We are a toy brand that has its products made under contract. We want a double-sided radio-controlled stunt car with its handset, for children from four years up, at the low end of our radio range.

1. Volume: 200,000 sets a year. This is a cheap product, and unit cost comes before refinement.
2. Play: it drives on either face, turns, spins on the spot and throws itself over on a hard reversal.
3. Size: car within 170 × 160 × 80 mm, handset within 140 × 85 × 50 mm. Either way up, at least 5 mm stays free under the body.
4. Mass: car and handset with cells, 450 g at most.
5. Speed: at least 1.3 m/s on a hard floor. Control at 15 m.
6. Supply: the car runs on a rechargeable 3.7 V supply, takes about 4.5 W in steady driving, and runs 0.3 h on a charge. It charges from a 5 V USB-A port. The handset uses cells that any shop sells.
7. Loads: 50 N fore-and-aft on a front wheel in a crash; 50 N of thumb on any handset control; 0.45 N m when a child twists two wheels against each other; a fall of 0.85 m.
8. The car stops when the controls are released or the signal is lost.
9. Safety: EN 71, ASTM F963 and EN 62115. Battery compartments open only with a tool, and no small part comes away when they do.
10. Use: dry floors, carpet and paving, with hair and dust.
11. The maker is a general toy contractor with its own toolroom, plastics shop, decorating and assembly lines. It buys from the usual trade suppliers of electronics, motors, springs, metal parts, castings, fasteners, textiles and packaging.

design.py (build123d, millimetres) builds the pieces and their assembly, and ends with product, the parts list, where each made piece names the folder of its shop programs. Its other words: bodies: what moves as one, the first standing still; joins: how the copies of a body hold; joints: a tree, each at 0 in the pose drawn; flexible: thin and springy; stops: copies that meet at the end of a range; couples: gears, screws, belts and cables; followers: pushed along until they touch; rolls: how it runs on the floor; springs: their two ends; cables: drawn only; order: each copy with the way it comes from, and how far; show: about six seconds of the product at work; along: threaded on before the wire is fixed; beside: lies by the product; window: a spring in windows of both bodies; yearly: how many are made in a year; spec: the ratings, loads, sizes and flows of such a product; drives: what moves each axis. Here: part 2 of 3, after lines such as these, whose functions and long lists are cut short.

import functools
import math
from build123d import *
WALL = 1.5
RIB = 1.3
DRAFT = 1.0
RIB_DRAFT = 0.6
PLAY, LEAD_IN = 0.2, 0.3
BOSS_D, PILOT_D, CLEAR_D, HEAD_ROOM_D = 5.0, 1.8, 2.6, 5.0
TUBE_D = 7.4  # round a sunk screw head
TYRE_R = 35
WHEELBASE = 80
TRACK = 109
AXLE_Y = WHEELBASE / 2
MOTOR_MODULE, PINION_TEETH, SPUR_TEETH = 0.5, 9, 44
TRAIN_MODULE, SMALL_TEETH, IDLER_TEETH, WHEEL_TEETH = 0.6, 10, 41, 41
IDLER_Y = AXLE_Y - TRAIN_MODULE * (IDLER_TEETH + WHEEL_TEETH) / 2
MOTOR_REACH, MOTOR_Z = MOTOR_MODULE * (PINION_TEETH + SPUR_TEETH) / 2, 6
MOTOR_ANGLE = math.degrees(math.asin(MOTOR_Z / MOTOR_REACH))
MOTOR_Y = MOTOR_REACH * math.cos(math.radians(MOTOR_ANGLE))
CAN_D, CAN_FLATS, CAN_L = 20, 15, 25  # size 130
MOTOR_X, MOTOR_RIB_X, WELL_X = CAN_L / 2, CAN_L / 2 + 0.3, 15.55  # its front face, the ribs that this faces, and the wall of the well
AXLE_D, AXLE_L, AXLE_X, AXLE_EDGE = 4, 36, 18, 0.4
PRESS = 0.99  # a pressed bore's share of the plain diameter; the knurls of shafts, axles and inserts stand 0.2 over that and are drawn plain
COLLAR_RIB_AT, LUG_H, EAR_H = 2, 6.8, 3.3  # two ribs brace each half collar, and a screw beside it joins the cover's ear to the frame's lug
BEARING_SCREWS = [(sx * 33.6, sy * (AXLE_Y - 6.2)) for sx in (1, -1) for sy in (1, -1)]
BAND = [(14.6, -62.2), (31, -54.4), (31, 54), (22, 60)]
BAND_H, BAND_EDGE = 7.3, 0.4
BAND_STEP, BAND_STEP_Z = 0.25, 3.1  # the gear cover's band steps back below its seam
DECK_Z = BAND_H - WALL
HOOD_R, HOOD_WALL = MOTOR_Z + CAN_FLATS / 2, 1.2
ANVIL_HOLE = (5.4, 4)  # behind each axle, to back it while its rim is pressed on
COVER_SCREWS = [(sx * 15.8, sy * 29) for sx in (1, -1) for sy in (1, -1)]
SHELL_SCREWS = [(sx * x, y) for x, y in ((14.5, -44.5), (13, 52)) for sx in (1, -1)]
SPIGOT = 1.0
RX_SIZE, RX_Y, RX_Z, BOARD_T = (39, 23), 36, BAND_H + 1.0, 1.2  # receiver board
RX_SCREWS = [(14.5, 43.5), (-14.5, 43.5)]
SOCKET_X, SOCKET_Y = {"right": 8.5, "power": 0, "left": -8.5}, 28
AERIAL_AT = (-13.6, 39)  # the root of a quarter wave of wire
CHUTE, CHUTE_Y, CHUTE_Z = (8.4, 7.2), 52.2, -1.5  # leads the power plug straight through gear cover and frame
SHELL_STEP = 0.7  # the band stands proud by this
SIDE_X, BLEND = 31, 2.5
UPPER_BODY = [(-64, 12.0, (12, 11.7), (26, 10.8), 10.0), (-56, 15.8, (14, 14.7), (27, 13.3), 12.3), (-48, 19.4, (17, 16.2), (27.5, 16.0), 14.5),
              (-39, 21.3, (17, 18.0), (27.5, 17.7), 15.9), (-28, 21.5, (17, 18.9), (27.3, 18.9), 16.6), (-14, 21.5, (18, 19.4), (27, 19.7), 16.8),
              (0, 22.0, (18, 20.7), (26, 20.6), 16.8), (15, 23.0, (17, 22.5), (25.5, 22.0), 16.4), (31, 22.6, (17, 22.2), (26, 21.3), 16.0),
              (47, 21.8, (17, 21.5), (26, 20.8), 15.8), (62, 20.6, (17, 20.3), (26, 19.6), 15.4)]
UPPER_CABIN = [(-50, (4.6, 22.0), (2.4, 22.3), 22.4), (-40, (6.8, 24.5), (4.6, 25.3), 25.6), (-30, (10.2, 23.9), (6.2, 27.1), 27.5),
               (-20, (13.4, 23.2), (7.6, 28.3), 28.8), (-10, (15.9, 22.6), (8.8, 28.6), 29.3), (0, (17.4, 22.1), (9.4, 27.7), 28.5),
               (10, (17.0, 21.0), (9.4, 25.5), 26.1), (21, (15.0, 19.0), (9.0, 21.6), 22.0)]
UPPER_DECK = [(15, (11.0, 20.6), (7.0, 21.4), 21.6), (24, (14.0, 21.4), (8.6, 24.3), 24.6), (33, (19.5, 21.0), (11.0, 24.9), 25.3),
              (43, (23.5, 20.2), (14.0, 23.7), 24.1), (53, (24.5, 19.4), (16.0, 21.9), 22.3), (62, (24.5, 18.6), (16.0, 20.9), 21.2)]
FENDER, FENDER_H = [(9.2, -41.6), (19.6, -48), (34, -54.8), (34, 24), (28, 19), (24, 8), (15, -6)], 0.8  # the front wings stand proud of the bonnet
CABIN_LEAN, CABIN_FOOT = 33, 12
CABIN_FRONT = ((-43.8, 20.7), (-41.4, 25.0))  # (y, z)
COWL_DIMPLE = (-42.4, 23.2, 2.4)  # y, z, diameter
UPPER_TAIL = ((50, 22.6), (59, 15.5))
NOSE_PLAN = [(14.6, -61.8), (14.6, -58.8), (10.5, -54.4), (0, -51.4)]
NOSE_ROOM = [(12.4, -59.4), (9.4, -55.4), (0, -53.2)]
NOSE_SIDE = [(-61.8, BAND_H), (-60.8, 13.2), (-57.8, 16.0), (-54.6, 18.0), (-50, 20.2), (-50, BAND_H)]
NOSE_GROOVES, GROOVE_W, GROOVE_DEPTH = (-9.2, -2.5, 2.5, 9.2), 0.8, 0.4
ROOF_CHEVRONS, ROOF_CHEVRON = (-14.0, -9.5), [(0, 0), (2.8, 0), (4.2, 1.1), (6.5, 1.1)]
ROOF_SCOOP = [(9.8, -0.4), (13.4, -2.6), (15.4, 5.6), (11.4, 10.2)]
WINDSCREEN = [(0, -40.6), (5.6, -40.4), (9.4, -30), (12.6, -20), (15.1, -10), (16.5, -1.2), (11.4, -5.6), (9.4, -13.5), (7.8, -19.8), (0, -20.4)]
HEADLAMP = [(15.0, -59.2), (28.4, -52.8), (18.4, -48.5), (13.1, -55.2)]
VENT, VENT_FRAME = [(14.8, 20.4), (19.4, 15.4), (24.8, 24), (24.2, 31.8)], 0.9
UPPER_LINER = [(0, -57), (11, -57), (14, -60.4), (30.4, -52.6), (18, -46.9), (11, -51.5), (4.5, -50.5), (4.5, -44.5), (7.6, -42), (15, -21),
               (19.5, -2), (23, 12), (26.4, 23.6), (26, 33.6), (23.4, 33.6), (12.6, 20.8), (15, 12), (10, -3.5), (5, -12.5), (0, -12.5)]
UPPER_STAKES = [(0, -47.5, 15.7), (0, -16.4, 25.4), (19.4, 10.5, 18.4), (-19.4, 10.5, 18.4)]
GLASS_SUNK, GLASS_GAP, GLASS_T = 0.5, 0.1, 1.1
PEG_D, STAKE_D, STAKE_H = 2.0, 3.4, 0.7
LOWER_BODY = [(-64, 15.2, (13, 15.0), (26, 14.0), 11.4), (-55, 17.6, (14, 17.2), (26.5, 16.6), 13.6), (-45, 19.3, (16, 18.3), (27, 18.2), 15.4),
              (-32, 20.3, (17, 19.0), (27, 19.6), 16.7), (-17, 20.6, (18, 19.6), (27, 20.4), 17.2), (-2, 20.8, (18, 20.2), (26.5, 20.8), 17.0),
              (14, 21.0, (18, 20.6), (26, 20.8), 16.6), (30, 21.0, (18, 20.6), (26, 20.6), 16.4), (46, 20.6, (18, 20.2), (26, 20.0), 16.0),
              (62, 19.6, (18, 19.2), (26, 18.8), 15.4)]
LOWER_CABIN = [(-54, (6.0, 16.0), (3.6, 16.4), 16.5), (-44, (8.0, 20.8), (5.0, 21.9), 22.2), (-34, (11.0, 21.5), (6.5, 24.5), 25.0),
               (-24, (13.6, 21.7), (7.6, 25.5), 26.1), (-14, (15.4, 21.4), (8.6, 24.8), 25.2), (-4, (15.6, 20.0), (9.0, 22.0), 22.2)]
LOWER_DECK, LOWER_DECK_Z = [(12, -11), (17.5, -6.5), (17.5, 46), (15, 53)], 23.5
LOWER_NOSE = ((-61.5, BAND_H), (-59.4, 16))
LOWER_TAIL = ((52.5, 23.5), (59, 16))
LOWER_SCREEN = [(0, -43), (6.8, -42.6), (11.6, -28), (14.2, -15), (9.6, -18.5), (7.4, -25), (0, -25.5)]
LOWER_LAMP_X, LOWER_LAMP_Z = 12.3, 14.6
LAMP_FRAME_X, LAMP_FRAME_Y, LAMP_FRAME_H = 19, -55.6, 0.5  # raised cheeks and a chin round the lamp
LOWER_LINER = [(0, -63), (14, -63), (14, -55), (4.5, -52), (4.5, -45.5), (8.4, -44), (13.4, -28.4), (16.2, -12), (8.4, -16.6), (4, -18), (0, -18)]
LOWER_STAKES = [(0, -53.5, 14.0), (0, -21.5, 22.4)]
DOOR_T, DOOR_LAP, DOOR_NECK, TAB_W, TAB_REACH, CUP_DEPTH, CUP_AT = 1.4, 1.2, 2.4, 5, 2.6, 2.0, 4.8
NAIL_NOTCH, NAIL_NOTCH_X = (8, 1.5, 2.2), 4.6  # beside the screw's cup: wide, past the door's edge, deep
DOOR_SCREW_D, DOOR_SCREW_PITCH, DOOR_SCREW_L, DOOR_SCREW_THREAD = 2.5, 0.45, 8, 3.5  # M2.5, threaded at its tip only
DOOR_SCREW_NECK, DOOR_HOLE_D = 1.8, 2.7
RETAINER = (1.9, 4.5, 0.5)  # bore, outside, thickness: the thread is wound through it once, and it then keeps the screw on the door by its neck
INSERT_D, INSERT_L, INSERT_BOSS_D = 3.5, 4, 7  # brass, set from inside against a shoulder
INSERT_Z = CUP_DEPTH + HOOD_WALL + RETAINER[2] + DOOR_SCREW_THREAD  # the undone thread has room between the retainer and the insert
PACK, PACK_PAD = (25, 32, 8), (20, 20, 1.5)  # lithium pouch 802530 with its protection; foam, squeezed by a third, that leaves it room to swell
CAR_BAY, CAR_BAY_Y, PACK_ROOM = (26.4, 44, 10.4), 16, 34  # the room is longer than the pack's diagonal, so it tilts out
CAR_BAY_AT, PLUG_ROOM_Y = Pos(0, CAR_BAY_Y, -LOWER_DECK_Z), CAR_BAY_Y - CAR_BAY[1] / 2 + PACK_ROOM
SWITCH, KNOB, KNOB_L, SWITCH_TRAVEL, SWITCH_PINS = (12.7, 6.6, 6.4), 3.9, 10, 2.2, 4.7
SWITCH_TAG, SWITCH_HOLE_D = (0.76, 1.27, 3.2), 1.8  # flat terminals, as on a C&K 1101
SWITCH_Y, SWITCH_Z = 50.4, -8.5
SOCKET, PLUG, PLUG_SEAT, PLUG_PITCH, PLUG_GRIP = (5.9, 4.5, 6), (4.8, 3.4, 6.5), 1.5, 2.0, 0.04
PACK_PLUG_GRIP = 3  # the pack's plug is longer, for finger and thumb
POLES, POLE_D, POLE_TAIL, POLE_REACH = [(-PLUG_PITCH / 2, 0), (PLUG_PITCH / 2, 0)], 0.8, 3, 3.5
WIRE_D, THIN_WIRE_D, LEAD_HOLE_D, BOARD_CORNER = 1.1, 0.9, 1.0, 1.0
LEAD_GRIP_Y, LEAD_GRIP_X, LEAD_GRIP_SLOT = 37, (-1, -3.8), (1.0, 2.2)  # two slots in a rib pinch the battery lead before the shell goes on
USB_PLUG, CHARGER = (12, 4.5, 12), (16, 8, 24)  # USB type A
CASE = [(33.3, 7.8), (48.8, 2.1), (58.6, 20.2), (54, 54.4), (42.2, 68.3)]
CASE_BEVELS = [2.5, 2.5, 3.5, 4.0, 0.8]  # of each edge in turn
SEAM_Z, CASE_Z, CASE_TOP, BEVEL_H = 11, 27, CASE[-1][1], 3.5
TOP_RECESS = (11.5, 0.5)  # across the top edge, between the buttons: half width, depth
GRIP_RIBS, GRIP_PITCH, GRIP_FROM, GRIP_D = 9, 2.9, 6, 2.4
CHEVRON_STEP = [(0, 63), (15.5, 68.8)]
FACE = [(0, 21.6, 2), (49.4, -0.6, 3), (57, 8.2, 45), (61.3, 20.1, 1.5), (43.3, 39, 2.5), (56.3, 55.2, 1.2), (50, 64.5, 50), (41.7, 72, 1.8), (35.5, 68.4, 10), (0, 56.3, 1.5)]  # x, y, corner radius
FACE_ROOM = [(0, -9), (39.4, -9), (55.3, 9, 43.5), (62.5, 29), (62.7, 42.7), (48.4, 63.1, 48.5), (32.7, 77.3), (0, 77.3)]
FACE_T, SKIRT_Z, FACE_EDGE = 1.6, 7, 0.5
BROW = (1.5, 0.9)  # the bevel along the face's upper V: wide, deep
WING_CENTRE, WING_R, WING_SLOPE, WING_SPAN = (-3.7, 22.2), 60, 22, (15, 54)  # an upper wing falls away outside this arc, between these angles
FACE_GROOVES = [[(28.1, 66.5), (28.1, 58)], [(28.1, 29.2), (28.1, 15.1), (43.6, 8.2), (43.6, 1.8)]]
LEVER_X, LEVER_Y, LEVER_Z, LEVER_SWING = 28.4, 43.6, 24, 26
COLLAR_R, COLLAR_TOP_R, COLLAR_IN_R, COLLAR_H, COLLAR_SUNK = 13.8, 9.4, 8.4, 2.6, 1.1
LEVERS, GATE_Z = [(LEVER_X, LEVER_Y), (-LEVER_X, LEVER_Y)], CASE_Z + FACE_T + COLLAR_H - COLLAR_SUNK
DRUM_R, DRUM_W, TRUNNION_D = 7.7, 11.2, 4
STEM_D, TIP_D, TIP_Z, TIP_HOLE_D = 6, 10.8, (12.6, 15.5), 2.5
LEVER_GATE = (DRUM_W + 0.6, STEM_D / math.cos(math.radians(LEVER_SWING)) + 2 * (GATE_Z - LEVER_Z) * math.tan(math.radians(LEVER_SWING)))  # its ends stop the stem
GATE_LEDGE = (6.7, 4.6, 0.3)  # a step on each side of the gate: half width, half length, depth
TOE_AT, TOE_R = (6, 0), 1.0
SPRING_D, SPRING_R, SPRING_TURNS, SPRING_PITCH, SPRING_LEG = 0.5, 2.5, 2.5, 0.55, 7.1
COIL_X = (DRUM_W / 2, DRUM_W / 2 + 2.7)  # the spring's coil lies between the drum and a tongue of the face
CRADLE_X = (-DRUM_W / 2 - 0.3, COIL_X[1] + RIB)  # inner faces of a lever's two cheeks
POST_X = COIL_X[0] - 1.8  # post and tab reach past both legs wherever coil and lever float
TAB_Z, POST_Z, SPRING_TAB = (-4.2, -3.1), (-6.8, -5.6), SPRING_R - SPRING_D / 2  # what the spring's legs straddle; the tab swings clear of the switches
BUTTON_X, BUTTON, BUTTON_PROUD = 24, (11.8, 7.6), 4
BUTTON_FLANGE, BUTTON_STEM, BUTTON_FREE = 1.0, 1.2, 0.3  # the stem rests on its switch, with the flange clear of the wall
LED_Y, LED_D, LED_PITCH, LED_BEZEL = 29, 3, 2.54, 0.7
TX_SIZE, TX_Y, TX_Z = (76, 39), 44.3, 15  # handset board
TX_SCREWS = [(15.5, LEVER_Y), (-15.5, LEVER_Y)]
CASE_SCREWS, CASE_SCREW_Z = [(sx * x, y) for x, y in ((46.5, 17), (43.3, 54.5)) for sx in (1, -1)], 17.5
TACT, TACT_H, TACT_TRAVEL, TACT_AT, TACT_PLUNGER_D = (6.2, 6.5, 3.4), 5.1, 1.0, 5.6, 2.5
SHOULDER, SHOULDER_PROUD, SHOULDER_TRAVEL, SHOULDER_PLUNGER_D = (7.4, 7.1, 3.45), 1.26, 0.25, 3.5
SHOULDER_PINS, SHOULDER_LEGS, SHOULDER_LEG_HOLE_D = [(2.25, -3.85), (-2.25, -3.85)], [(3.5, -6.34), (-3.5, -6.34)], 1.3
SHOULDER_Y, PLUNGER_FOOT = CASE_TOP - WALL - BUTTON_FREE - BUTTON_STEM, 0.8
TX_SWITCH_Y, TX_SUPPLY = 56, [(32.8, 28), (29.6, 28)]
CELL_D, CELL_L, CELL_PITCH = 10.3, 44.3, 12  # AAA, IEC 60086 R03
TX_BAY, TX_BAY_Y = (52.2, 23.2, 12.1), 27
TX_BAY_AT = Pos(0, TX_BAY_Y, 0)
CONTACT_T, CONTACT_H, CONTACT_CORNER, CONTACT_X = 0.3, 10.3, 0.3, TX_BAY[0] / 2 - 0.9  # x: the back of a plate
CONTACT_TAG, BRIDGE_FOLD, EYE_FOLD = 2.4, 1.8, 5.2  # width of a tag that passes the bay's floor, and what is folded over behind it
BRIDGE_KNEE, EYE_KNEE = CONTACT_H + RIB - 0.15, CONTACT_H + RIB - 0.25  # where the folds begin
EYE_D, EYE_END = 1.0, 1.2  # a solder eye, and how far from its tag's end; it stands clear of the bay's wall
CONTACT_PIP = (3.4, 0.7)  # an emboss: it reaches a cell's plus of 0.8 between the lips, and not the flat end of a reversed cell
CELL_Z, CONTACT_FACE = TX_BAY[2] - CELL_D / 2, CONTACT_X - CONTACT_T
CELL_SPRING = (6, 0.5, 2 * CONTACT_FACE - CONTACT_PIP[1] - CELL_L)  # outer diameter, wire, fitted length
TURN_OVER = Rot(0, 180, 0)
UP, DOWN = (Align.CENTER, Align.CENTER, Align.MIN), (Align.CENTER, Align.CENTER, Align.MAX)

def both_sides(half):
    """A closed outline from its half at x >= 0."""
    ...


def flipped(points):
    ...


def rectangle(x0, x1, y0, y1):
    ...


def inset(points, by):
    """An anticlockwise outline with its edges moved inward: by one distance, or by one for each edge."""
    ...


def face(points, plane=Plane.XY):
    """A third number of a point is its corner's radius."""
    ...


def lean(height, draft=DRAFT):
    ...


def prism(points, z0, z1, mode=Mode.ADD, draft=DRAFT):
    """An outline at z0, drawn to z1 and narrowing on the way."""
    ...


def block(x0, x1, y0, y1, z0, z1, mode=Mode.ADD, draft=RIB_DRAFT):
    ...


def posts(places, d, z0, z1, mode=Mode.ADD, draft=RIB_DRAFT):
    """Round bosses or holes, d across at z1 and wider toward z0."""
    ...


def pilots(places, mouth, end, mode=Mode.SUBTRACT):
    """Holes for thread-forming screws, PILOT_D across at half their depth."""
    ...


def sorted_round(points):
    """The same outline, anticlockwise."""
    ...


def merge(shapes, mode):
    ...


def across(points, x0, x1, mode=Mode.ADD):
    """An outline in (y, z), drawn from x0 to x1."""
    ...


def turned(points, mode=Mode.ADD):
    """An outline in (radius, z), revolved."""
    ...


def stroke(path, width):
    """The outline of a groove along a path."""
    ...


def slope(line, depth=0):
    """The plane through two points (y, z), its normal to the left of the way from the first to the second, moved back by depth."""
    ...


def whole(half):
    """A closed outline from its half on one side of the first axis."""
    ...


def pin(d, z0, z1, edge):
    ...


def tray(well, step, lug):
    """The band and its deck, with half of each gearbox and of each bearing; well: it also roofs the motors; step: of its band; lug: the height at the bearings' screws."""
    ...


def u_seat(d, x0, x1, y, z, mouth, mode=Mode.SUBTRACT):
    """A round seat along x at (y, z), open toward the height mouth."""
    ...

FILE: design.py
def make_gear_cover():
    """The lower tray, drawn with its deck up: in the car it is turned over about y."""
    body = tray(well=False, step=BAND_STEP, lug=EAR_H)
    with BuildPart() as cover:
        add(body)
        pins, edge = SWITCH_PINS + 1.1, SWITCH_Y + SWITCH[1] / 2
        for s in (1, -1):
            for x in (MOTOR_X - 5, 5 - MOTOR_X):  # two ribs hold each motor up against the frame's roof
                block(x - RIB / 2, x + RIB / 2, s * (MOTOR_Y - 5), s * (MOTOR_Y + 5), DECK_Z, CAN_FLATS / 2 - MOTOR_Z)
            block(s * (pins + 0.1), s * (pins + RIB), edge - SWITCH[1], edge, BAND_H, -SWITCH_Z)  # a frame holds the switch down in its pocket
        block(-pins - RIB, pins + RIB, edge - RIB, edge, BAND_H, -SWITCH_Z)
        posts(COVER_SCREWS, TUBE_D, DECK_Z, 0)
        posts(COVER_SCREWS, BOSS_D + PLAY, 0, SPIGOT, Mode.SUBTRACT, 10)
        posts(COVER_SCREWS, HEAD_ROOM_D, BAND_H, SPIGOT + WALL, Mode.SUBTRACT)
        posts(COVER_SCREWS, CLEAR_D, 0, BAND_H, Mode.SUBTRACT, 0)
        posts(SHELL_SCREWS, TUBE_D + 0.6, BAND_H, DECK_Z, Mode.SUBTRACT, 5)
        posts(BEARING_SCREWS, CLEAR_D, 0, EAR_H, Mode.SUBTRACT, 0)
        block(-pins, pins, SWITCH_Y - 7, edge - RIB - 0.1, BAND_H, DECK_Z, Mode.SUBTRACT)
        block(0.5 - CHUTE[0] / 2, CHUTE[0] / 2 - 0.5, SWITCH_Y, CHUTE_Y + CHUTE[1] / 2 - 0.4, -SWITCH_Z, DECK_Z, Mode.SUBTRACT)
        (length, width), near = ANVIL_HOLE, AXLE_X + 2 * LEAD_IN
        merge([block(sx * (near - length), sx * near, y - width / 2, y + width / 2, DECK_Z, BAND_H, Mode.PRIVATE, 0) for sx in (1, -1) for y in (AXLE_Y, -AXLE_Y)], Mode.SUBTRACT)
    return cover.part


# ================================================================ shells and glazing
def blended(points, corners):
    """A closed wire through points, with the corners named by their numbers blended."""
    count, edges, ends = len(points), [], []
    for k, here in enumerate(points):
        reach = lambda other: here + (other - here).normalized() * min(BLEND, 0.4 * (other - here).length)
        ends.append((reach(points[k - 1]), reach(points[(k + 1) % count])) if k in corners else (here, here))
    for k, here in enumerate(points):
        if k in corners:
            edges.append(Edge.make_bezier(ends[k][0], here, ends[k][1]))
        edges.append(Edge.make_line(ends[k][1], ends[(k + 1) % count][0]))
    return Wire(edges)


def hull(sections, depth, soft):
    """A smooth loft along y through half sections that run from the foot to the middle, lowered by depth; soft: the corners that are blended."""
    wires = []
    for y, half in sections:
        outline = both_sides(half)
        last = len(outline) - 1
        wires.append(blended([Vector(x, y, z) for x, z in inset(outline, [depth] * last + [0])], [*soft, *(last - k for k in soft)]))
    return Solid.make_loft(wires)


def wings(rows, depth):
    return hull([(y, [(SIDE_X + 9, 0), (SIDE_X + 2, side - (crest[1] - side) * 2 / (SIDE_X - crest[0])), crest, valley, (0, middle)]) for y, middle, valley, crest, side in rows], depth, soft=(2, 3))


def cabin(rows, depth):
    foot = lambda sill: (sill[0] + lean(sill[1] - CABIN_FOOT, CABIN_LEAN), CABIN_FOOT)
    return hull([(y, [foot(sill), sill, edge, (0, middle)]) for y, sill, edge, middle in rows], depth, soft=(2, 3))


def shell_plan(depth):
    """A room reaches 1 past the rim."""
    past = 1 if depth else 0
    prism(inset(both_sides(BAND), SHELL_STEP + depth - lean(past)), BAND_H - past, TYRE_R, Mode.INTERSECT)


@functools.cache
def upper_skin(depth=0.0):
    """All that lies deeper than this under the first face."""
    canopy = cabin(UPPER_CABIN, depth).split(slope(CABIN_FRONT, depth), Keep.BOTTOM)
    with BuildPart(mode=Mode.PRIVATE) as skin:
        if not depth:
            add(wings(UPPER_BODY, -FENDER_H))
            merge([prism(outline, BAND_H, TYRE_R, Mode.PRIVATE, 0) for outline in (FENDER, flipped(FENDER))], Mode.INTERSECT)
        add(wings(UPPER_BODY, depth))
        add(canopy)
        add(cabin(UPPER_DECK, depth))
        shell_plan(depth)
        split(bisect_by=slope(UPPER_TAIL, depth), keep=Keep.BOTTOM)
    return skin.part


@functools.cache
def lower_skin(depth=0.0):
    """The same for the second face, drawn with that face up."""
    deck_top = inset(both_sides(LOWER_DECK), lean(depth, 25))
    with BuildPart(mode=Mode.PRIVATE) as skin:
        add(wings(LOWER_BODY, depth))
        add(cabin(LOWER_CABIN, depth))
        prism(deck_top, LOWER_DECK_Z - depth, LOWER_DECK_Z - depth - 6.5, draft=-40)
        shell_plan(depth)
        for line in (LOWER_NOSE, LOWER_TAIL):
            split(bisect_by=slope(line, depth + 0.1), keep=Keep.BOTTOM)
    return skin.part


def upright(outlines, less, mode, z0=BAND_H + 3):
    """Windows as seen along the mould's pull."""
    return merge([prism(inset(outline, less), z0, TYRE_R, Mode.PRIVATE, 0) for outline in outlines], mode)


def upper_windows(less, mode):
    return upright([both_sides(WINDSCREEN), HEADLAMP, flipped(HEADLAMP), VENT, flipped(VENT)], less, mode)


def lower_lamp(less, mode):
    """A notch in the rim of the nose."""
    return block(less - LOWER_LAMP_X, LOWER_LAMP_X - less, BAND[0][1] - 1, BAND[0][1] + 6, BAND_H - 1, LOWER_LAMP_Z - less, mode, 2)


def lower_windows(less, mode):
    return merge([upright([both_sides(LOWER_SCREEN)], less, Mode.PRIVATE), lower_lamp(less, Mode.PRIVATE)], mode)


def nose_block(depth, mode):
    """The raised, ribbed nose of the first face, or the room in it."""
    past = 1 if depth else 0
    with BuildPart(mode=Mode.PRIVATE) as nose:
        across(inset(sorted_round(NOSE_SIDE), [depth] * (len(NOSE_SIDE) - 1) + [-past]), -SIDE_X, SIDE_X)
        prism(both_sides(NOSE_ROOM if depth else NOSE_PLAN), BAND_H - past, NOSE_SIDE[-2][1] + 1, Mode.INTERSECT)
    return merge([nose.part], mode)


def pegs(stakes, staked):
    """Pegs through the glazing: with the heads that the hot tool forms, or as moulded, of the same volume."""
    with BuildPart(mode=Mode.PRIVATE) as peg:
        posts([(0, 0)], PEG_D, 2.9, 0 if staked else -STAKE_H * (STAKE_D / PEG_D) ** 2, draft=0)
        if staked:
            posts([(0, 0)], STAKE_D, 0, -STAKE_H, draft=0)
    merge([Pos(*at) * peg.part for at in stakes], Mode.ADD)


def make_upper_shell(staked=True):
    outer, room, shallow, middle = upper_skin(), upper_skin(WALL), upper_skin(GLASS_SUNK), upper_skin(WALL / 2)
    with BuildPart(mode=Mode.PRIVATE) as marks:  # chevrons on the roof, a shallow scoop behind each side window, and a sunk frame round each vent
        chevrons = [stroke([(x, y + at) for x, y in [*flipped(ROOF_CHEVRON[1:]), *ROOF_CHEVRON[1:]]], GROOVE_W) for at in ROOF_CHEVRONS]
        upright([*chevrons, ROOF_SCOOP, flipped(ROOF_SCOOP)], 0, Mode.ADD)
        upright([VENT, flipped(VENT)], -VENT_FRAME, Mode.ADD)
        add(shallow, mode=Mode.SUBTRACT)
    with BuildPart(mode=Mode.PRIVATE) as holes:
        pilots(SHELL_SCREWS, BAND_H, UPPER_TAIL[0][1], Mode.ADD)
        add(room, mode=Mode.INTERSECT)
    with BuildPart(mode=Mode.PRIVATE) as bosses:
        posts(SHELL_SCREWS, BOSS_D, TYRE_R, BAND_H)
        add(holes.part, mode=Mode.SUBTRACT)
        add(middle, mode=Mode.INTERSECT)
    with BuildPart() as shell:
        add(outer)
        add(marks.part, mode=Mode.SUBTRACT)
        nose_block(0, Mode.ADD)
        add(room, mode=Mode.SUBTRACT)
        nose_block(WALL + 0.4, Mode.SUBTRACT)
        (foot, low), (knee, high) = NOSE_SIDE[:2]
        groove = across([(foot - 1, low), (foot + GROOVE_DEPTH, low), (knee + GROOVE_DEPTH + 0.2, high + 1.2), (foot - 1, high + 1.2)], -GROOVE_W / 2, GROOVE_W / 2, Mode.PRIVATE)
        merge([Pos(x, 0) * groove for x in NOSE_GROOVES], Mode.SUBTRACT)
        dimple_y, dimple_z, dimple_d = COWL_DIMPLE
        with Locations(Plane((0, dimple_y, dimple_z), z_dir=slope(CABIN_FRONT).z_dir).offset(-GROOVE_DEPTH / 2 - 0.1)):
            Cone(dimple_d / 2 - 0.6, dimple_d / 2 + 1.4, 1, align=UP, mode=Mode.SUBTRACT)
        upper_windows(0, Mode.SUBTRACT)
        add(bosses.part)
        pegs(UPPER_STAKES, staked)
    return shell.part


def glazing(skin, windows, liner, stakes, z0):
    """One smoked moulding: a liner under the shell, with a pane standing up into each window."""
    sunk, back, under = skin(GLASS_SUNK), skin(WALL + GLASS_GAP), skin(WALL + GLASS_GAP + GLASS_T)
    with BuildPart(mode=Mode.PRIVATE) as panes:
        windows(GLASS_GAP, Mode.ADD)
        add(sunk, mode=Mode.INTERSECT)
    with BuildPart(mode=Mode.PRIVATE) as room:  # less a level seat for each peg's head
        add(under)
        merge([posts([at], STAKE_D + 1, TYRE_R, at[2], Mode.PRIVATE, 3) for at in stakes], Mode.SUBTRACT)
    with BuildPart(mode=Mode.PRIVATE) as glass:
        add(back)
        add(panes.part)
        add(room.part, mode=Mode.SUBTRACT)
        upright([both_sides(liner)], 0, Mode.INTERSECT, z0)
        posts(stakes, PEG_D + PLAY, z0, TYRE_R, Mode.SUBTRACT, 0)
    return glass.part


def make_upper_glazing():
    return glazing(upper_skin, upper_windows, UPPER_LINER, UPPER_STAKES, BAND_H + 3.5)


def make_lower_glazing():
    return glazing(lower_skin, lower_windows, LOWER_LINER, LOWER_STAKES, BAND_H + GLASS_GAP)


def bay_cores(size, mode):
    """What is formed from inside a battery bay's housing: two slots for the door's tabs, and the insert's seat."""
    width, length, depth = size
    slots = [block(x - TAB_W / 2 - PLAY, x + TAB_W / 2 + PLAY, -length / 2 - TAB_REACH - 0.6, 0.4 - length / 2, DOOR_T, depth + 3, Mode.PRIVATE, -DRAFT) for x in (width / 4, -width / 4)]
    with BuildPart(mode=Mode.PRIVATE) as seat:
        r, mouth = INSERT_D * PRESS / 2, INSERT_Z + INSERT_L
        turned([(0, INSERT_Z), (r, INSERT_Z), (r, mouth - LEAD_IN), (r + LEAD_IN, mouth), (r + LEAD_IN, depth + 3), (0, depth + 3)])
    return merge([*slots, Pos(0, length / 2 + CUP_AT) * seat.part], mode)


def bay_parts(size):
    """The walls of a battery bay and what is hollowed out of them, with the outside at z = 0: a rebate for the door, a notch for a nail, a boss for the screw."""
    width, length, depth = size
    x, y, screw = width / 2, length / 2, [(0, length / 2 + CUP_AT)]
    notch, notch_depth = rectangle(NAIL_NOTCH_X, NAIL_NOTCH_X + NAIL_NOTCH[0], y - 1, y + DOOR_LAP + NAIL_NOTCH[1]), NAIL_NOTCH[2]
    with BuildPart(mode=Mode.PRIVATE) as walls:
        block(-x - DOOR_LAP - RIB, x + DOOR_LAP + RIB, -y - DOOR_LAP - RIB, y + DOOR_LAP + RIB, WALL / 2, DOOR_T + RIB)
        prism(inset(rectangle(-x, x, -y, y), -RIB - lean(depth)), WALL / 2, depth + RIB)
        posts(screw, TUBE_D + 2 * RIB + PLAY, WALL / 2, CUP_DEPTH + 2 * HOOD_WALL)
        posts(screw, INSERT_BOSS_D, WALL / 2, INSERT_Z + INSERT_L)
        block(-INSERT_BOSS_D / 3, INSERT_BOSS_D / 3, y, screw[0][1], WALL / 2, INSERT_Z + INSERT_L)
        prism(inset(notch, -RIB), WALL / 2, notch_depth + RIB)
    with BuildPart(mode=Mode.PRIVATE) as room:
        block(-x - DOOR_LAP, x + DOOR_LAP, -y - DOOR_LAP, y + DOOR_LAP, DOOR_T, -1, draft=-DRAFT)
        block(-DOOR_NECK - PLAY, DOOR_NECK + PLAY, y, screw[0][1], DOOR_T, -1, draft=-DRAFT)
        block(-x, x, -y, y, depth, 0, draft=-DRAFT)
        posts(screw, TUBE_D + 2 * PLAY, -1, CUP_DEPTH + HOOD_WALL, draft=2)
        posts(screw, DOOR_SCREW_D + 2 * PLAY, 0, INSERT_Z, draft=3)
        posts(screw, RETAINER[1] + 2 * PLAY, 0, CUP_DEPTH + HOOD_WALL + RETAINER[2] + 0.1)
        prism(notch, notch_depth, -1, draft=-DRAFT)
    return walls.part, room.part


def door(size):
    """Two tabs hook under the wall; the captive screw sits in a cup."""
    width, length, _ = size
    x, y, screw = width / 2 + DOOR_LAP - PLAY, length / 2 + DOOR_LAP - PLAY, [(0, length / 2 + CUP_AT)]
    with BuildPart(mode=Mode.PRIVATE) as lid:
        block(-x, x, -y, y, 0, DOOR_T, draft=DRAFT)
        posts(screw, TUBE_D - 0.1, 0, CUP_DEPTH + HOOD_WALL, draft=DRAFT)
        block(-DOOR_NECK, DOOR_NECK, y - 1, screw[0][1], 0, DOOR_T, draft=DRAFT)
        posts(screw, HEAD_ROOM_D, 0, CUP_DEPTH, Mode.SUBTRACT)
        posts(screw, DOOR_HOLE_D, 0, CUP_DEPTH + WALL, Mode.SUBTRACT, 0)
        tip, low, high = -length / 2 - TAB_REACH, WALL + 0.1, WALL + 1.2
        for at in (width / 4, -width / 4):
            across([(tip, low + 0.4), (tip + 0.8, low), (0.1 - y, low), (0.1 - y, DOOR_T), (1.3 - y, DOOR_T), (1.2 - y, high), (tip, high)], at - TAB_W / 2, at + TAB_W / 2)
    return lid.part


def knob_slot(y, z0, z1):
    block(-(KNOB + SWITCH_TRAVEL) / 2 - PLAY, (KNOB + SWITCH_TRAVEL) / 2 + PLAY, y - KNOB / 2 - PLAY, y + KNOB / 2 + PLAY, z0, z1, Mode.SUBTRACT)


def make_lower_shell(staked=True):
    """Drawn as it lies in the car, with the battery bay, the switch's pocket and four screw tubes inside."""
    outer, room, middle = lower_skin(), lower_skin(WALL), lower_skin(WALL / 2)
    walls, bay = bay_parts(CAR_BAY)
    fore, floor, crest = CAR_BAY_Y - CAR_BAY[1] / 2, CAR_BAY[2] - LOWER_DECK_Z, DOOR_T + 2 - LOWER_DECK_Z
    with BuildPart(mode=Mode.PRIVATE) as lamp_frame:
        add(lower_skin(-LAMP_FRAME_H))
        block(-LAMP_FRAME_X, LAMP_FRAME_X, -WHEELBASE, LAMP_FRAME_Y, BAND_H, TYRE_R, Mode.INTERSECT, 3)
    with BuildPart(mode=Mode.PRIVATE) as skin:
        add(outer)
        add(lamp_frame.part)
        add(room, mode=Mode.SUBTRACT)
        lower_windows(0, Mode.SUBTRACT)
        pegs(LOWER_STAKES, staked)
    with BuildPart(mode=Mode.PRIVATE) as tubes:
        posts(SHELL_SCREWS, TUBE_D, -TYRE_R, DECK_Z)
        x, y = SWITCH[0] / 2 + 0.1, SWITCH[1] / 2 + 0.1
        block(-x - RIB, x + RIB, SWITCH_Y - y - RIB, SWITCH_Y + y + RIB, SWITCH_Z - 1.5, -TYRE_R, draft=-RIB_DRAFT)
        boss_y, (tube_x, tube_y) = fore + CAR_BAY[1] + CUP_AT, SHELL_SCREWS[2]  # webs tie the pocket to the door's boss and to the two tubes beside it
        block(-INSERT_BOSS_D / 3, INSERT_BOSS_D / 3, boss_y, SWITCH_Y - y, floor - 0.5, -TYRE_R, draft=-RIB_DRAFT)
        for s in (1, -1):
            block(s * x, s * tube_x, tube_y - RIB, tube_y + RIB, SWITCH_Z - 2, -TYRE_R, draft=-RIB_DRAFT)
        block(-x, x, SWITCH_Y - y, SWITCH_Y + y, SWITCH_Z - SWITCH[2], SWITCH_Z, Mode.SUBTRACT, -RIB_DRAFT)
        block(1 - x, x - 1, SWITCH_Y - y + 0.1, SWITCH_Y + y - 0.1, SWITCH_Z - SWITCH[2], -TYRE_R, Mode.SUBTRACT)
        with BuildPart(mode=Mode.INTERSECT):
            add(TURN_OVER * middle)
            block(-SIDE_X, SIDE_X, -WHEELBASE, WHEELBASE, -BAND_H, BAND_H, draft=0)
    with BuildPart() as shell:
        add(TURN_OVER * skin.part)
        add(tubes.part)
        add(CAR_BAY_AT * walls)
        add(CAR_BAY_AT * bay, mode=Mode.SUBTRACT)
        add(CAR_BAY_AT * bay_cores(CAR_BAY, Mode.PRIVATE), mode=Mode.SUBTRACT)
        block(-6.5, 6.5, PLUG_ROOM_Y, PLUG_ROOM_Y + RIB, floor, crest)  # ribs that locate the pack and its plug
        block(-1, 1, PLUG_ROOM_Y + RIB + SOCKET[0], fore + CAR_BAY[1] + 0.6, floor, crest)
        block(-12, -12 + SOCKET[1] + 0.5, PLUG_ROOM_Y + RIB - 0.25, PLUG_ROOM_Y + RIB + SOCKET[0] + 0.25, floor, floor + RIB, Mode.SUBTRACT, 0)  # the lead's socket passes here
        (width, deep), top = LEAD_GRIP_SLOT, -BAND_H - 0.1
        block(LEAD_GRIP_X[1] - 2.2, LEAD_GRIP_X[0] + 2.2, LEAD_GRIP_Y - RIB / 2, LEAD_GRIP_Y + RIB / 2, floor + RIB, top)
        merge([block(at - width / 2, at + width / 2, LEAD_GRIP_Y - RIB, LEAD_GRIP_Y + RIB, top - deep, top, Mode.PRIVATE, -3) for at in LEAD_GRIP_X], Mode.SUBTRACT)
        posts(SHELL_SCREWS, HEAD_ROOM_D - 0.2, -TYRE_R, DECK_Z - WALL, Mode.SUBTRACT)
        posts(SHELL_SCREWS, CLEAR_D, 0, DECK_Z, Mode.SUBTRACT, 0)
        knob_slot(SWITCH_Y, -LOWER_DECK_Z, WALL + 1.5 - LOWER_DECK_Z)
    return shell.part


def make_battery_door():
    return door(CAR_BAY)


# ================================================================ handset
def wing_bevels(z):
    """Takes off what lies above the two cones along which the upper wings fall away from the height z."""
    start, end = WING_SPAN
    fall = face([(WING_R - 10, z + lean(10, WING_SLOPE)), (WING_R + 15, z - lean(15, WING_SLOPE)), (WING_R + 15, z + 10), (WING_R - 10, z + 10)], Plane.XZ)
    cut = Pos(*WING_CENTRE) * Rot(0, 0, start) * revolve(fall, Axis.Z, end - start, mode=Mode.PRIVATE)
    merge([cut, cut.mirror(Plane.YZ)], Mode.SUBTRACT)


def case_half(z, depth, mode):
    """A half of the housing from the seam to its face at z, with bevelled edges; or, with depth, the room in it."""
    way = math.copysign(1, z - SEAM_Z)
    top = z - way * depth
    knee = z - way * (BEVEL_H + 0.4 * depth)
    bevels = [*CASE_BEVELS, *CASE_BEVELS[-2::-1], CASE_BEVELS[0]]
    rim = inset(both_sides(CASE), depth)
    shoulder = inset(rim, lean(knee - SEAM_Z))
    crown = inset(shoulder, [b * abs(top - knee) / BEVEL_H for b in bevels])
    with BuildPart(mode=Mode.PRIVATE) as half:
        loft([face(outline, Plane.XY.offset(at)) for outline, at in ((rim, SEAM_Z), (shoulder, knee), (crown, top))], ruled=True)
        if way > 0:
            wing_bevels(CASE_Z - 0.2 - depth)
        if not depth:
            half_width, deep = TOP_RECESS
            block(-half_width, half_width, CASE_TOP - deep, CASE_TOP + 1, SEAM_Z, z, Mode.SUBTRACT, -DRAFT)
    return merge([half.part], mode)


def grip_ribs(z):
    foot, head = Vector(CASE[2]), Vector(CASE[3])
    along = (head - foot).normalized()
    places = [foot + along * (GRIP_FROM + k * GRIP_PITCH) + Vector(0, 0, 1).cross(along) * 0.35 for k in range(GRIP_RIBS)]
    posts([(side * p.X, p.Y) for p in places for side in (1, -1)], GRIP_D - 2 * lean(z - SEAM_Z), SEAM_Z, z, draft=DRAFT)


def button_holes(mode):
    with BuildSketch(Plane.XZ.offset(-CASE_TOP - 1), mode=Mode.PRIVATE) as holes, Locations((BUTTON_X, SEAM_Z), (-BUTTON_X, SEAM_Z)):
        Ellipse(BUTTON[0] / 2 + PLAY, BUTTON[1] / 2 + PLAY)
    extrude(holes.sketch, WALL + 1.5, dir=(0, -1, 0), mode=mode)


def lever_sides():
    """Each lever's place; the left one is turned round, so that both springs lie outward."""
    return [Pos(x, y) * Rot(0, 0, 0 if x > 0 else 180) for x, y in LEVERS]


def trunnion_seats(mode):
    u_seat(TRUNNION_D + PLAY, CRADLE_X[0] - RIB - 0.2, CRADLE_X[1] + RIB + 0.4, 0, LEVER_Z, CASE_Z, mode)

def make_handset_front():
    near, far = CRADLE_X
    with BuildPart(mode=Mode.PRIVATE) as cradle:  # two cheeks for the trunnions, and the post that the spring straddles
        block(near - RIB, near, -4, 4, CASE_Z - WALL, LEVER_Z - 4)
        block(far, far + RIB + 0.2, -4, 4, CASE_Z - WALL, LEVER_Z + POST_Z[0])
        foot, top = (LEVER_Z + z for z in POST_Z)
        across(both_sides([(SPRING_TAB, foot), (SPRING_TAB, top - 0.4), (SPRING_TAB - 0.4, top)]), POST_X, far + 0.6)
    with BuildPart(mode=Mode.PRIVATE) as opening:
        block(near, far, -DRUM_R - 1.4, DRUM_R + 1.4, CASE_Z - WALL, CASE_Z, draft=0)
        trunnion_seats(Mode.ADD)
    with BuildPart() as front:
        case_half(CASE_Z, 0, Mode.ADD)
        grip_ribs(CASE_Z - BEVEL_H)
        case_half(CASE_Z, WALL, Mode.SUBTRACT)
        prism(both_sides(CHEVRON_STEP), CASE_Z, CASE_Z - 0.4, Mode.SUBTRACT, 0)
        merge([at * cradle.part for at in lever_sides()], Mode.ADD)
        merge([at * opening.part for at in lever_sides()], Mode.SUBTRACT)
        posts(TX_SCREWS, BOSS_D, CASE_Z - WALL, TX_Z + BOARD_T)
        pilots(TX_SCREWS, TX_Z + BOARD_T, CASE_Z - WALL)
        posts(CASE_SCREWS, BOSS_D + 0.4, CASE_Z, CASE_Z - 3.5, Mode.SUBTRACT, 0)
        posts([(0, LED_Y)], LED_D + 1.2, CASE_Z, CASE_Z - WALL, Mode.SUBTRACT, 0)
        button_holes(Mode.SUBTRACT)
    return front.part


def face_room(mode):
    """What lies behind the blue face, between the skirts of its four wing tips."""
    with BuildPart(mode=Mode.PRIVATE) as room:
        prism(both_sides(FACE_ROOM), SKIRT_Z, CASE_Z, draft=RIB_DRAFT)
        wing_bevels(CASE_Z - 0.1)
    return merge([room.part], mode)


def make_handset_face():
    top, floor, near = CASE_Z + FACE_T, GATE_Z, CRADLE_X[0]
    with BuildPart(mode=Mode.PRIVATE) as collar:
        turned([(0, top), (COLLAR_R, top), (COLLAR_TOP_R, top + COLLAR_H), (COLLAR_IN_R + 0.2, top + COLLAR_H), (COLLAR_IN_R - 0.2, floor), (0, floor)])
    with BuildPart(mode=Mode.PRIVATE) as gate:
        turned([(0, CASE_Z), (COLLAR_R - 1, CASE_Z), (COLLAR_TOP_R + 0.2, floor - 1.2), (0, floor - 1.2)])
        with BuildSketch(Plane.XY.offset(CASE_Z)):
            RectangleRounded(*LEVER_GATE, 0.8)
        extrude(amount=FACE_T + COLLAR_H)
        x, y, deep = GATE_LEDGE
        block(-x, x, -y, y, floor - deep, floor, draft=0)
    with BuildPart(mode=Mode.PRIVATE) as tongues:  # they keep the trunnions in their seats, and the coil in its place
        for x in (near - RIB - 0.1, COIL_X[1]):
            block(x, x + RIB - 0.1, -TRUNNION_D / 2, TRUNNION_D / 2, floor - 1, LEVER_Z + TRUNNION_D / 2 + 0.1)
    with BuildPart() as plate:
        prism(both_sides(FACE), SKIRT_Z, top, draft=RIB_DRAFT)
        chamfer(plate.edges().group_by(Axis.Z)[-1], FACE_EDGE)
        wing_bevels(top + 0.01)
        wide, deep = BROW
        (corner_x, corner_y, _), (_, root_y, _) = FACE[-2:]
        prism(both_sides([(0, root_y), (corner_x, corner_y), (corner_x - 1, corner_y + 3)]), top - deep, top, Mode.SUBTRACT, -math.degrees(math.atan2(wide, deep)))
        face_room(Mode.SUBTRACT)
        merge([prism(stroke([(side * x, y) for x, y in path], GROOVE_W), top, top - GROOVE_DEPTH, Mode.PRIVATE, 0) for path in FACE_GROOVES for side in (1, -1)], Mode.SUBTRACT)
        merge([at * collar.part for at in lever_sides()], Mode.ADD)
        merge([at * gate.part for at in lever_sides()], Mode.SUBTRACT)
        merge([at * tongues.part for at in lever_sides()], Mode.ADD)
        posts(CASE_SCREWS, BOSS_D, CASE_Z + 0.3, CASE_SCREW_Z + WALL)
        pilots(CASE_SCREWS, CASE_SCREW_Z + WALL, CASE_Z - 0.6)
        posts([(0, LED_Y)], LED_D + PLAY, top, CASE_Z, Mode.SUBTRACT)
        posts([(0, LED_Y)], LED_D + PLAY, top, top - LED_BEZEL, Mode.SUBTRACT, 45)
    return plate.part


def contact_slots():
    """Where the three plates' tags pass the bay's floor."""
    for side, at in ((1, CELL_PITCH / 2), (1, -CELL_PITCH / 2), (-1, 0)):
        near, far = (TX_BAY_Y + at + way * (CONTACT_TAG / 2 + 0.3) for way in (1, -1))
        block(side * (CONTACT_FACE - 0.05), side * (CONTACT_X + 0.8), near, far, TX_BAY[2], TX_BAY[2] + RIB, Mode.SUBTRACT, 0)


def make_handset_back():
    walls, bay = bay_parts(TX_BAY)
    x, y, depth = TX_BAY[0] / 2, TX_BAY[1] / 2, TX_BAY[2]
    lip, mouth = CONTACT_FACE - 0.05, DOOR_T + 0.6
    with BuildPart(mode=Mode.PRIVATE) as holders:  # each contact plate stands between two ribs behind it and two lips in front
        for side in (1, -1):
            for y0, y1 in ((y - 1.4, y + 0.6), (-y - 0.6, 1.4 - y), (-1.9, 1.9)):
                block(side * (lip - 1.15), side * lip, y0, y1, depth, mouth)
            for at in (way * CELL_PITCH / 2 + offset for way in (1, -1) for offset in (2.9, -2.9)):
                block(side * CONTACT_X, side * (x + 0.6), at - 0.7, at + 0.7, depth, mouth)
        block(lip - 0.6, x + 0.6, -0.7, 0.7, depth, mouth)
    with BuildPart() as back:
        case_half(0, 0, Mode.ADD)
        grip_ribs(BEVEL_H)
        case_half(0, WALL, Mode.SUBTRACT)
        posts(CASE_SCREWS, TUBE_D, WALL / 2, CASE_SCREW_Z + WALL + SPIGOT)
        posts(CASE_SCREWS, BOSS_D + PLAY, CASE_SCREW_Z + WALL + SPIGOT, CASE_SCREW_Z + WALL, Mode.SUBTRACT, 10)  # the face's bosses locate here
        posts(CASE_SCREWS, HEAD_ROOM_D - 0.2, 0, CASE_SCREW_Z, Mode.SUBTRACT)
        posts(CASE_SCREWS, CLEAR_D, 0, CASE_Z, Mode.SUBTRACT, 0)
        add(TX_BAY_AT * walls)
        add(TX_BAY_AT * bay, mode=Mode.SUBTRACT)
        add(TX_BAY_AT * bay_cores(TX_BAY, Mode.PRIVATE), mode=Mode.SUBTRACT)
        add(TX_BAY_AT * holders.part)
        contact_slots()
        knob_slot(TX_SWITCH_Y, 0, WALL)
        button_holes(Mode.SUBTRACT)
    return back.part


def make_handset_door():
    return door(TX_BAY)


def make_lever():
    """Its pivot is the x axis; two toes reach the switches, and a tab lies between the spring's legs."""
    half, web, base = DRUM_W / 2, WALL / 2, TOE_AT[1] + 0.1
    near, far = CRADLE_X
    with BuildPart(mode=Mode.PRIVATE) as drum:  # drawn along z, cored from both sides
        turned(whole([(DRUM_R, 0), (DRUM_R - lean(half), half), (0, half)]))
        prism(rectangle(-DRUM_R - 1, DRUM_R + 1, base, DRUM_R + 1), 0, half, Mode.INTERSECT)
        with BuildPart(mode=Mode.SUBTRACT):
            turned([(0, web), (DRUM_R - RIB - 0.2, web), (DRUM_R - RIB, half), (0, half)])
            prism(rectangle(-DRUM_R, DRUM_R, base + RIB, DRUM_R), web, half, Mode.INTERSECT, -DRAFT)
        posts([(-TOE_AT[0], TOE_AT[1]), TOE_AT], 2 * TOE_R, 0, 2)
        mirror(about=Plane.XY)
        for end in (near - RIB, far + RIB + 0.2):
            posts([(0, 0)], TRUNNION_D, 0, end)
        block(-SPRING_TAB, SPRING_TAB, TAB_Z[0], base + 0.5, 0, RIB)
        block(-SPRING_TAB, SPRING_TAB, *TAB_Z, 0, far - PLAY)
    with BuildPart() as lever:
        add(Plane.YZ * drum.part)
        turned([(0, DRUM_R - 1), (STEM_D / 2, DRUM_R - 1), (STEM_D / 2, TIP_Z[0] - 0.6), (TIP_D / 2 - 0.3, TIP_Z[0] + 0.6), (TIP_D / 2, TIP_Z[0] + 1), (TIP_D / 2, TIP_Z[1] - 0.4),
                (TIP_D / 2 - 0.4, TIP_Z[1]), (0, TIP_Z[1])])
        lever_hole(Mode.SUBTRACT)
    return lever.part


def lever_hole(mode):
    return turned([(0, DRUM_R + 0.4), (TIP_HOLE_D / 2 - 0.1, DRUM_R + 0.4), (TIP_HOLE_D / 2, TIP_Z[1] - 1), (TIP_HOLE_D + 0.2, TIP_Z[1]), (0, TIP_Z[1])], mode)


def make_centring_spring():
    """Wound about z; both legs point to -y."""
    rise = SPRING_TURNS * SPRING_PITCH
    with BuildPart() as spring:
        coil = Edge.make_helix(SPRING_PITCH, rise, SPRING_R)
        first, last = coil.position_at(0), coil.position_at(1)
        path = Wire([Edge.make_line(first - coil.tangent_at(0) * SPRING_LEG, first), coil, Edge.make_line(last, last + coil.tangent_at(1) * SPRING_LEG)])
        with BuildSketch(Plane(first - coil.tangent_at(0) * SPRING_LEG, z_dir=coil.tangent_at(0))):
            Circle(SPRING_D / 2)
        sweep(path=path)
    return spring.part


def make_shoulder_button():
    """z = 0 is the top of its flange; the stem rests on its switch."""
    a, b, top = BUTTON[0] / 2, BUTTON[1] / 2, BUTTON_FREE + WALL + BUTTON_PROUD
    with BuildPart() as button:
        for z, less in ((0, 0), (top, lean(top, 2))):
            with BuildSketch(Plane.XY.offset(z)):
                Ellipse(a - less, b - less)
        loft()
        fillet(button.edges().group_by(Axis.Z)[-1], 0.9)
        with BuildSketch():
            Ellipse(a + BUTTON_FLANGE, b + BUTTON_FLANGE)
        extrude(amount=-BUTTON_FLANGE)
        for z, less in ((-BUTTON_FLANGE, 1.1), (top - RIB, 1.3)):
            with BuildSketch(Plane.XY.offset(z)):
                Ellipse(a - less, b - less)
        loft(mode=Mode.SUBTRACT)
        posts([(0, 0)], 1.8, top - RIB, -BUTTON_STEM)
    return button.part


def tag_end(bridge):
    return 0.75 * math.pi * CONTACT_T + (BRIDGE_KNEE + BRIDGE_FOLD if bridge else EYE_KNEE + EYE_FOLD)


def contact_outline(bridge):
    """In the flat: x across the cells, y down into the bay, z toward the cells."""
    half = CELL_PITCH / 2 - 0.9 + bridge * CELL_PITCH / 2
    return both_sides([(half, 0), (half, CONTACT_H), (CONTACT_TAG / 2, CONTACT_H), (CONTACT_TAG / 2, tag_end(bridge))])


def contact_pips(bridge):
    return [(x, CELL_Z - TX_BAY[2] + CONTACT_H) for x in ((CELL_PITCH / 2, -CELL_PITCH / 2) if bridge else (0,))]


def contact(bridge, folded=True):
    """Once it stands in the bay its tag is folded over behind the floor: the bridge's toward the cells, one with an eye away from them."""
    (top, height), half = CONTACT_PIP, CONTACT_TAG / 2
    with BuildPart(mode=Mode.PRIVATE) as plate:
        with BuildSketch() as flat:
            Polygon(*contact_outline(bridge), align=None)
            fillet(flat.vertices(), CONTACT_CORNER)
            if not bridge:
                with Locations((0, tag_end(bridge) - EYE_END)):
                    Circle(EYE_D / 2, mode=Mode.SUBTRACT)
        extrude(amount=CONTACT_T)
        for z, mode in ((CONTACT_T, Mode.ADD), (0, Mode.SUBTRACT)):
            with Locations(*((x, y, z) for x, y in contact_pips(bridge))):
                Cone(top / 2 + height, top / 2, height, align=UP, mode=mode)
        if folded:
            knee, arc = BRIDGE_KNEE if bridge else EYE_KNEE, 0.75 * math.pi * CONTACT_T
            bend = Axis((0, knee, 2 * CONTACT_T), (1, 0, 0)) if bridge else Axis((0, knee, -CONTACT_T), (-1, 0, 0))
            tag = plate.part.split(Plane.XZ.offset(-knee - arc), Keep.BOTTOM).moved(Pos(0, -arc)).rotate(bend, 90)
            split(bisect_by=Plane.XZ.offset(-knee))
            revolve(face(rectangle(-half, half, 0, CONTACT_T), Plane.XZ.offset(-knee)), bend, 90)
            add(tag)
    return plate.part


def make_contact_plate():
    return contact(bridge=False)


def make_bridge_plate():
    return contact(bridge=True)


def make_cell_spring():
    outer, wire, length = CELL_SPRING
    with BuildPart() as spring:
        turned(rectangle(outer / 2 - wire, outer / 2, 0, length))
    return spring.part


def make_cell():
    r = CELL_D / 2
    with BuildPart() as cell:
        turned([(0, 0), (r - 0.4, 0), (r, 0.5), (r, CELL_L - 1.7), (r - 0.4, CELL_L - 1.2), (1.85, CELL_L - 1.2), (1.85, CELL_L), (0, CELL_L)])
    return cell.part


# ================================================================ boards and bought electrics
def board(size, middle, holes):
    """holes: places by diameter, given in the housing, where the board's middle lies at y = middle."""
    with BuildPart(mode=Mode.PRIVATE) as laminate:
        with BuildSketch():
            RectangleRounded(*size, BOARD_CORNER)
            for d, places in holes.items():
                with Locations(*((x, y - middle) for x, y in places)):
                    Circle(d / 2, mode=Mode.SUBTRACT)
        extrude(amount=BOARD_T)
    return laminate.part


def make_receiver_board():
    pins = [(x + pole, SOCKET_Y) for x in SOCKET_X.values() for pole, _ in POLES]
    return board(RX_SIZE, RX_Y, {CLEAR_D: RX_SCREWS, LEAD_HOLE_D: [*pins, AERIAL_AT]})


def make_handset_board():
    switch, lamp = [(k * SWITCH_PINS, TX_SWITCH_Y) for k in (-1, 0, 1)], [(side * LED_PITCH / 2, LED_Y) for side in (1, -1)]
    pins, legs = ([(side * BUTTON_X + x, SHOULDER_Y + y) for side in (1, -1) for x, y in places] for places in (SHOULDER_PINS, SHOULDER_LEGS))
    return board(TX_SIZE, TX_Y, {CLEAR_D: TX_SCREWS, SWITCH_HOLE_D: switch, SHOULDER_LEG_HOLE_D: legs, LEAD_HOLE_D: [*lamp, *pins, *TX_SUPPLY]})


def make_battery():
    with BuildPart() as pack:
        Box(*PACK, align=UP)
        fillet(pack.edges().filter_by(Axis.Y), 1.5)
    return pack.part


def make_battery_pad():
    with BuildPart() as pad:
        Box(*PACK_PAD, align=DOWN)
    return pad.part


def shroud(base):
    """A socket's body from z = base, with a keyway; it grips the plug by its flanks."""
    with Locations((0, 0, base)):
        Box(SOCKET[0], SOCKET[1], SOCKET[2] - base, align=UP)
    with Locations((0, 0, PLUG_SEAT)):
        Box(PLUG[0] - PLUG_GRIP, PLUG[1] - PLUG_GRIP, PLUG[2], align=UP, mode=Mode.SUBTRACT)
    with Locations((0, -PLUG[1] / 2, PLUG_SEAT + 1)):
        Box(1.2, 2, SOCKET[2], align=UP, mode=Mode.SUBTRACT)


def make_socket():
    with BuildPart() as socket:
        shroud(0)
        posts(POLES, POLE_D, 0, PLUG_SEAT, Mode.SUBTRACT, 0)
    return socket.part


def make_socket_pin():
    with BuildPart() as pole:
        pin(POLE_D, -POLE_TAIL, PLUG_SEAT + POLE_REACH, 0.15)
    return pole.part


def make_plug(grip=0):
    with BuildPart() as plug:
        Box(*PLUG, align=UP)
        with Locations((0, -PLUG[1] / 2, 1.2)):
            Box(1.1, 1, PLUG[2] - 1.2, align=UP)
        with Locations((0, 0, PLUG[2] - 1)):
            Box(SOCKET[0], SOCKET[1], 1 + grip, align=UP)
        posts(POLES, POLE_D, 0, POLE_REACH + PLAY, Mode.SUBTRACT, 0)
    return plug.part


def make_pack_plug():
    return make_plug(PACK_PLUG_GRIP)


def make_charger():
    """A USB plug with the charge controller in its grip; its lead leaves at z = 0."""
    with BuildPart() as charger:
        Box(*CHARGER, align=UP)
        fillet(charger.edges().filter_by(Axis.Z), 2)
        with Locations((0, 0, CHARGER[2])):
            Box(*USB_PLUG, align=UP)
        with Locations((0, 0.95, CHARGER[2] + USB_PLUG[2])):
            Box(USB_PLUG[0] - 0.7, 1.9, 9, align=DOWN, mode=Mode.SUBTRACT)
    return charger.part


def make_lead_socket():
    with BuildPart() as socket:
        shroud(-POLE_TAIL)
    return socket.part


def make_slide_switch():
    """Its knob points down, its terminals up from z = 0."""
    with BuildPart() as switch:
        Box(*SWITCH, align=DOWN)
        with Locations((0, 0, -SWITCH[2] + 0.6)):
            Box(KNOB + SWITCH_TRAVEL + 2, KNOB + 1.1, 2.1, align=UP, mode=Mode.SUBTRACT)
        with Locations((0, 0, -SWITCH[2])):
            Box(KNOB + SWITCH_TRAVEL, KNOB + 0.1, 1, align=UP, mode=Mode.SUBTRACT)
        with GridLocations(SWITCH_PINS, 0, 3, 1):
            Box(*SWITCH_TAG, align=UP)
    return switch.part


def make_switch_knob():
    with BuildPart() as knob:
        with Locations((0, 0, -SWITCH[2] + 0.65)):
            Box(KNOB + 1.9, KNOB + 1, 2, align=UP)
            Box(KNOB, KNOB, KNOB_L + 0.65, align=DOWN)
    return knob.part


def plunger_room(d, proud, travel):
    """The room of a plunger whose tip is at z = 0."""
    foot = -proud - PLUNGER_FOOT
    posts([(0, 0)], d + 0.06, 0, foot, Mode.SUBTRACT, 0)
    posts([(0, 0)], d + 1.06, foot + PLUNGER_FOOT / 2, foot - travel, Mode.SUBTRACT, 0)


def plunger(d, proud):
    foot = -proud - PLUNGER_FOOT
    with BuildPart(mode=Mode.PRIVATE) as stem:
        posts([(0, 0)], d, 0, foot, draft=0)
        posts([(0, 0)], d + 1, foot + PLUNGER_FOOT / 2, foot, draft=0)
    return stem.part


def make_lever_switch():
    with BuildPart() as switch:
        with Locations((0, 0, -TACT_H)):
            Box(*TACT, align=UP)
            with GridLocations(TACT[0] + 0.8, 4, 2, 2):
                Box(1, 0.7, 0.3, align=UP)
        plunger_room(TACT_PLUNGER_D, TACT_H - TACT[2], TACT_TRAVEL)
    return switch.part


def make_lever_plunger():
    return plunger(TACT_PLUNGER_D, TACT_H - TACT[2])


def make_shoulder_switch():
    """The board lies at +y."""
    (width, height, length), rise = SHOULDER, TX_Z - SEAM_Z
    with BuildPart() as switch:
        block(-width / 2, width / 2, rise - height, rise, -SHOULDER_PROUD, -SHOULDER_PROUD - length, draft=0)
        merge([Solid.make_cylinder(0.35, 3, Plane((x, rise, z), z_dir=(0, 1, 0))) for x, z in SHOULDER_PINS], Mode.ADD)
        for x, z in SHOULDER_LEGS:
            block(x - 0.2, x + 0.2, -1, rise, -SHOULDER_PROUD - length, z - 1.7, draft=0)
            block(x - 0.2, x + 0.2, rise, rise + 3, z + 0.5, z - 0.5, draft=0)
        plunger_room(SHOULDER_PLUNGER_D, SHOULDER_PROUD, SHOULDER_TRAVEL)
    return switch.part


def make_shoulder_plunger():
    return plunger(SHOULDER_PLUNGER_D, SHOULDER_PROUD)


def make_indicator():
    """On long leads, from the board's face at z = 0."""
    top = CASE_Z + FACE_T - 0.2 - TX_Z - BOARD_T
    with BuildPart() as led:
        posts([(0, 0)], LED_D, top - 4.2, top, draft=0)
        fillet(led.edges().group_by(Axis.Z)[-1], LED_D / 2 - 0.1)
        posts([(0, 0)], LED_D + 0.8, top - 5.2, top - 4.2, draft=0)
        posts([(side * LED_PITCH / 2, 0) for side in (1, -1)], 0.6, top - 5.2, -BOARD_T - 0.6, draft=0)
    return led.part


# ================================================================ places
CAR = Pos(0, 0, TYRE_R)
SIDES = {"left": CAR, "right": CAR * Rot(0, 0, 180)}  # the right drive is the left one turned round
# side, end: y on its own side, rim's angle, tread's angle
CORNERS = {("left", "front"): (-AXLE_Y, 3, -18), ("left", "rear"): (AXLE_Y, -14, -23), ("right", "front"): (AXLE_Y, 174, 3), ("right", "rear"): (-AXLE_Y, 25, 10)}
HANDSET = Pos(-250, 185, 0) * Rot(0, 0, 36) * Plane.XZ.location
CHARGING = Pos(-62, 112, 0) * Rot(0, 0, 120)
CHARGE_LEAD_L = 50
CHARGER_AT, CHARGE_SOCKET_AT = (CHARGING * Plane((x, 0, z), x_dir=(0, s, 0), z_dir=(s, 0, 0)).location for x, z, s in ((0, CHARGER[1] / 2, 1), (-CHARGE_LEAD_L, SOCKET[1] / 2, -1)))
PLUG_ROOM = Plane((-3, PLUG_ROOM_Y + RIB + SOCKET[0] / 2, CAR_BAY[2] - LOWER_DECK_Z - SOCKET[1] / 2), x_dir=(0, 1, 0), z_dir=(1, 0, 0)).location


def shaft(side, x, y, z=0, angle=0):
    return SIDES[side] * Plane((x, y, z), x_dir=(0, 1, 0), z_dir=(1, 0, 0)).location * Rot(0, 0, angle)


def meshed(count, toward, mate_count, mate_angle):
    """The angle of a gear that lies in the direction toward from its mate."""
    return toward + 180 + 180 / count - (mate_angle - toward) * mate_count / count


def point(place, *at):
    return [round(v, 3) for v in (place * Pos(*at)).position]


def way(place, *toward):
    return [round(v, 5) for v in ((place * Pos(*toward)).position - place.position).normalized()]


rims = [shaft(side, TRACK / 2, y, 0, angle) for (side, _), (y, angle, _) in CORNERS.items()]
tyres = [Plane(rim.position, x_dir=(0, -1, 0), z_dir=(rim.position.X, 0, 0)).location * Rot(0, 0, tread) for rim, (_, _, tread) in zip(rims, CORNERS.values())]
IDLER_TOWARD = [90 - math.copysign(90, y) for y, _, _ in CORNERS.values()]
idler_angles = [meshed(IDLER_TEETH, toward, SMALL_TEETH, 0) for toward in IDLER_TOWARD]
axles = [shaft(side, 0, y, 0, meshed(WHEEL_TEETH, toward, IDLER_TEETH, angle)) for ((side, _), (y, _, _)), toward, angle in zip(CORNERS.items(), IDLER_TOWARD, idler_angles)]
idlers = [shaft(side, 0, math.copysign(IDLER_Y, y), 0, angle) for ((side, _), (y, _, _)), angle in zip(CORNERS.items(), idler_angles)]
compounds = [shaft(side, 0, 0) for side in SIDES]
motors = [shaft(side, MOTOR_X, MOTOR_Y, MOTOR_Z) for side in SIDES]
pinions = [shaft(side, 0, MOTOR_Y, MOTOR_Z, meshed(PINION_TEETH, MOTOR_ANGLE, SPUR_TEETH, 0)) for side in SIDES]
sockets = [CAR * Pos(x, SOCKET_Y, RX_Z + BOARD_T) for x in SOCKET_X.values()]
switches = [CAR * Pos(0, SWITCH_Y, SWITCH_Z), HANDSET * Pos(0, TX_SWITCH_Y, TX_Z)]
levers = [HANDSET * at * Pos(0, 0, LEVER_Z) for at in lever_sides()]
coils = [at * Plane((COIL_X[0] + 0.65, 0, 0), x_dir=(0, 1, 0), z_dir=(1, 0, 0)).location for at in levers]
lever_tacts = [HANDSET * Pos(x, y + dy, TX_Z + BOARD_T + TACT_H) for x, y in LEVERS for dy in (TACT_AT, -TACT_AT)]
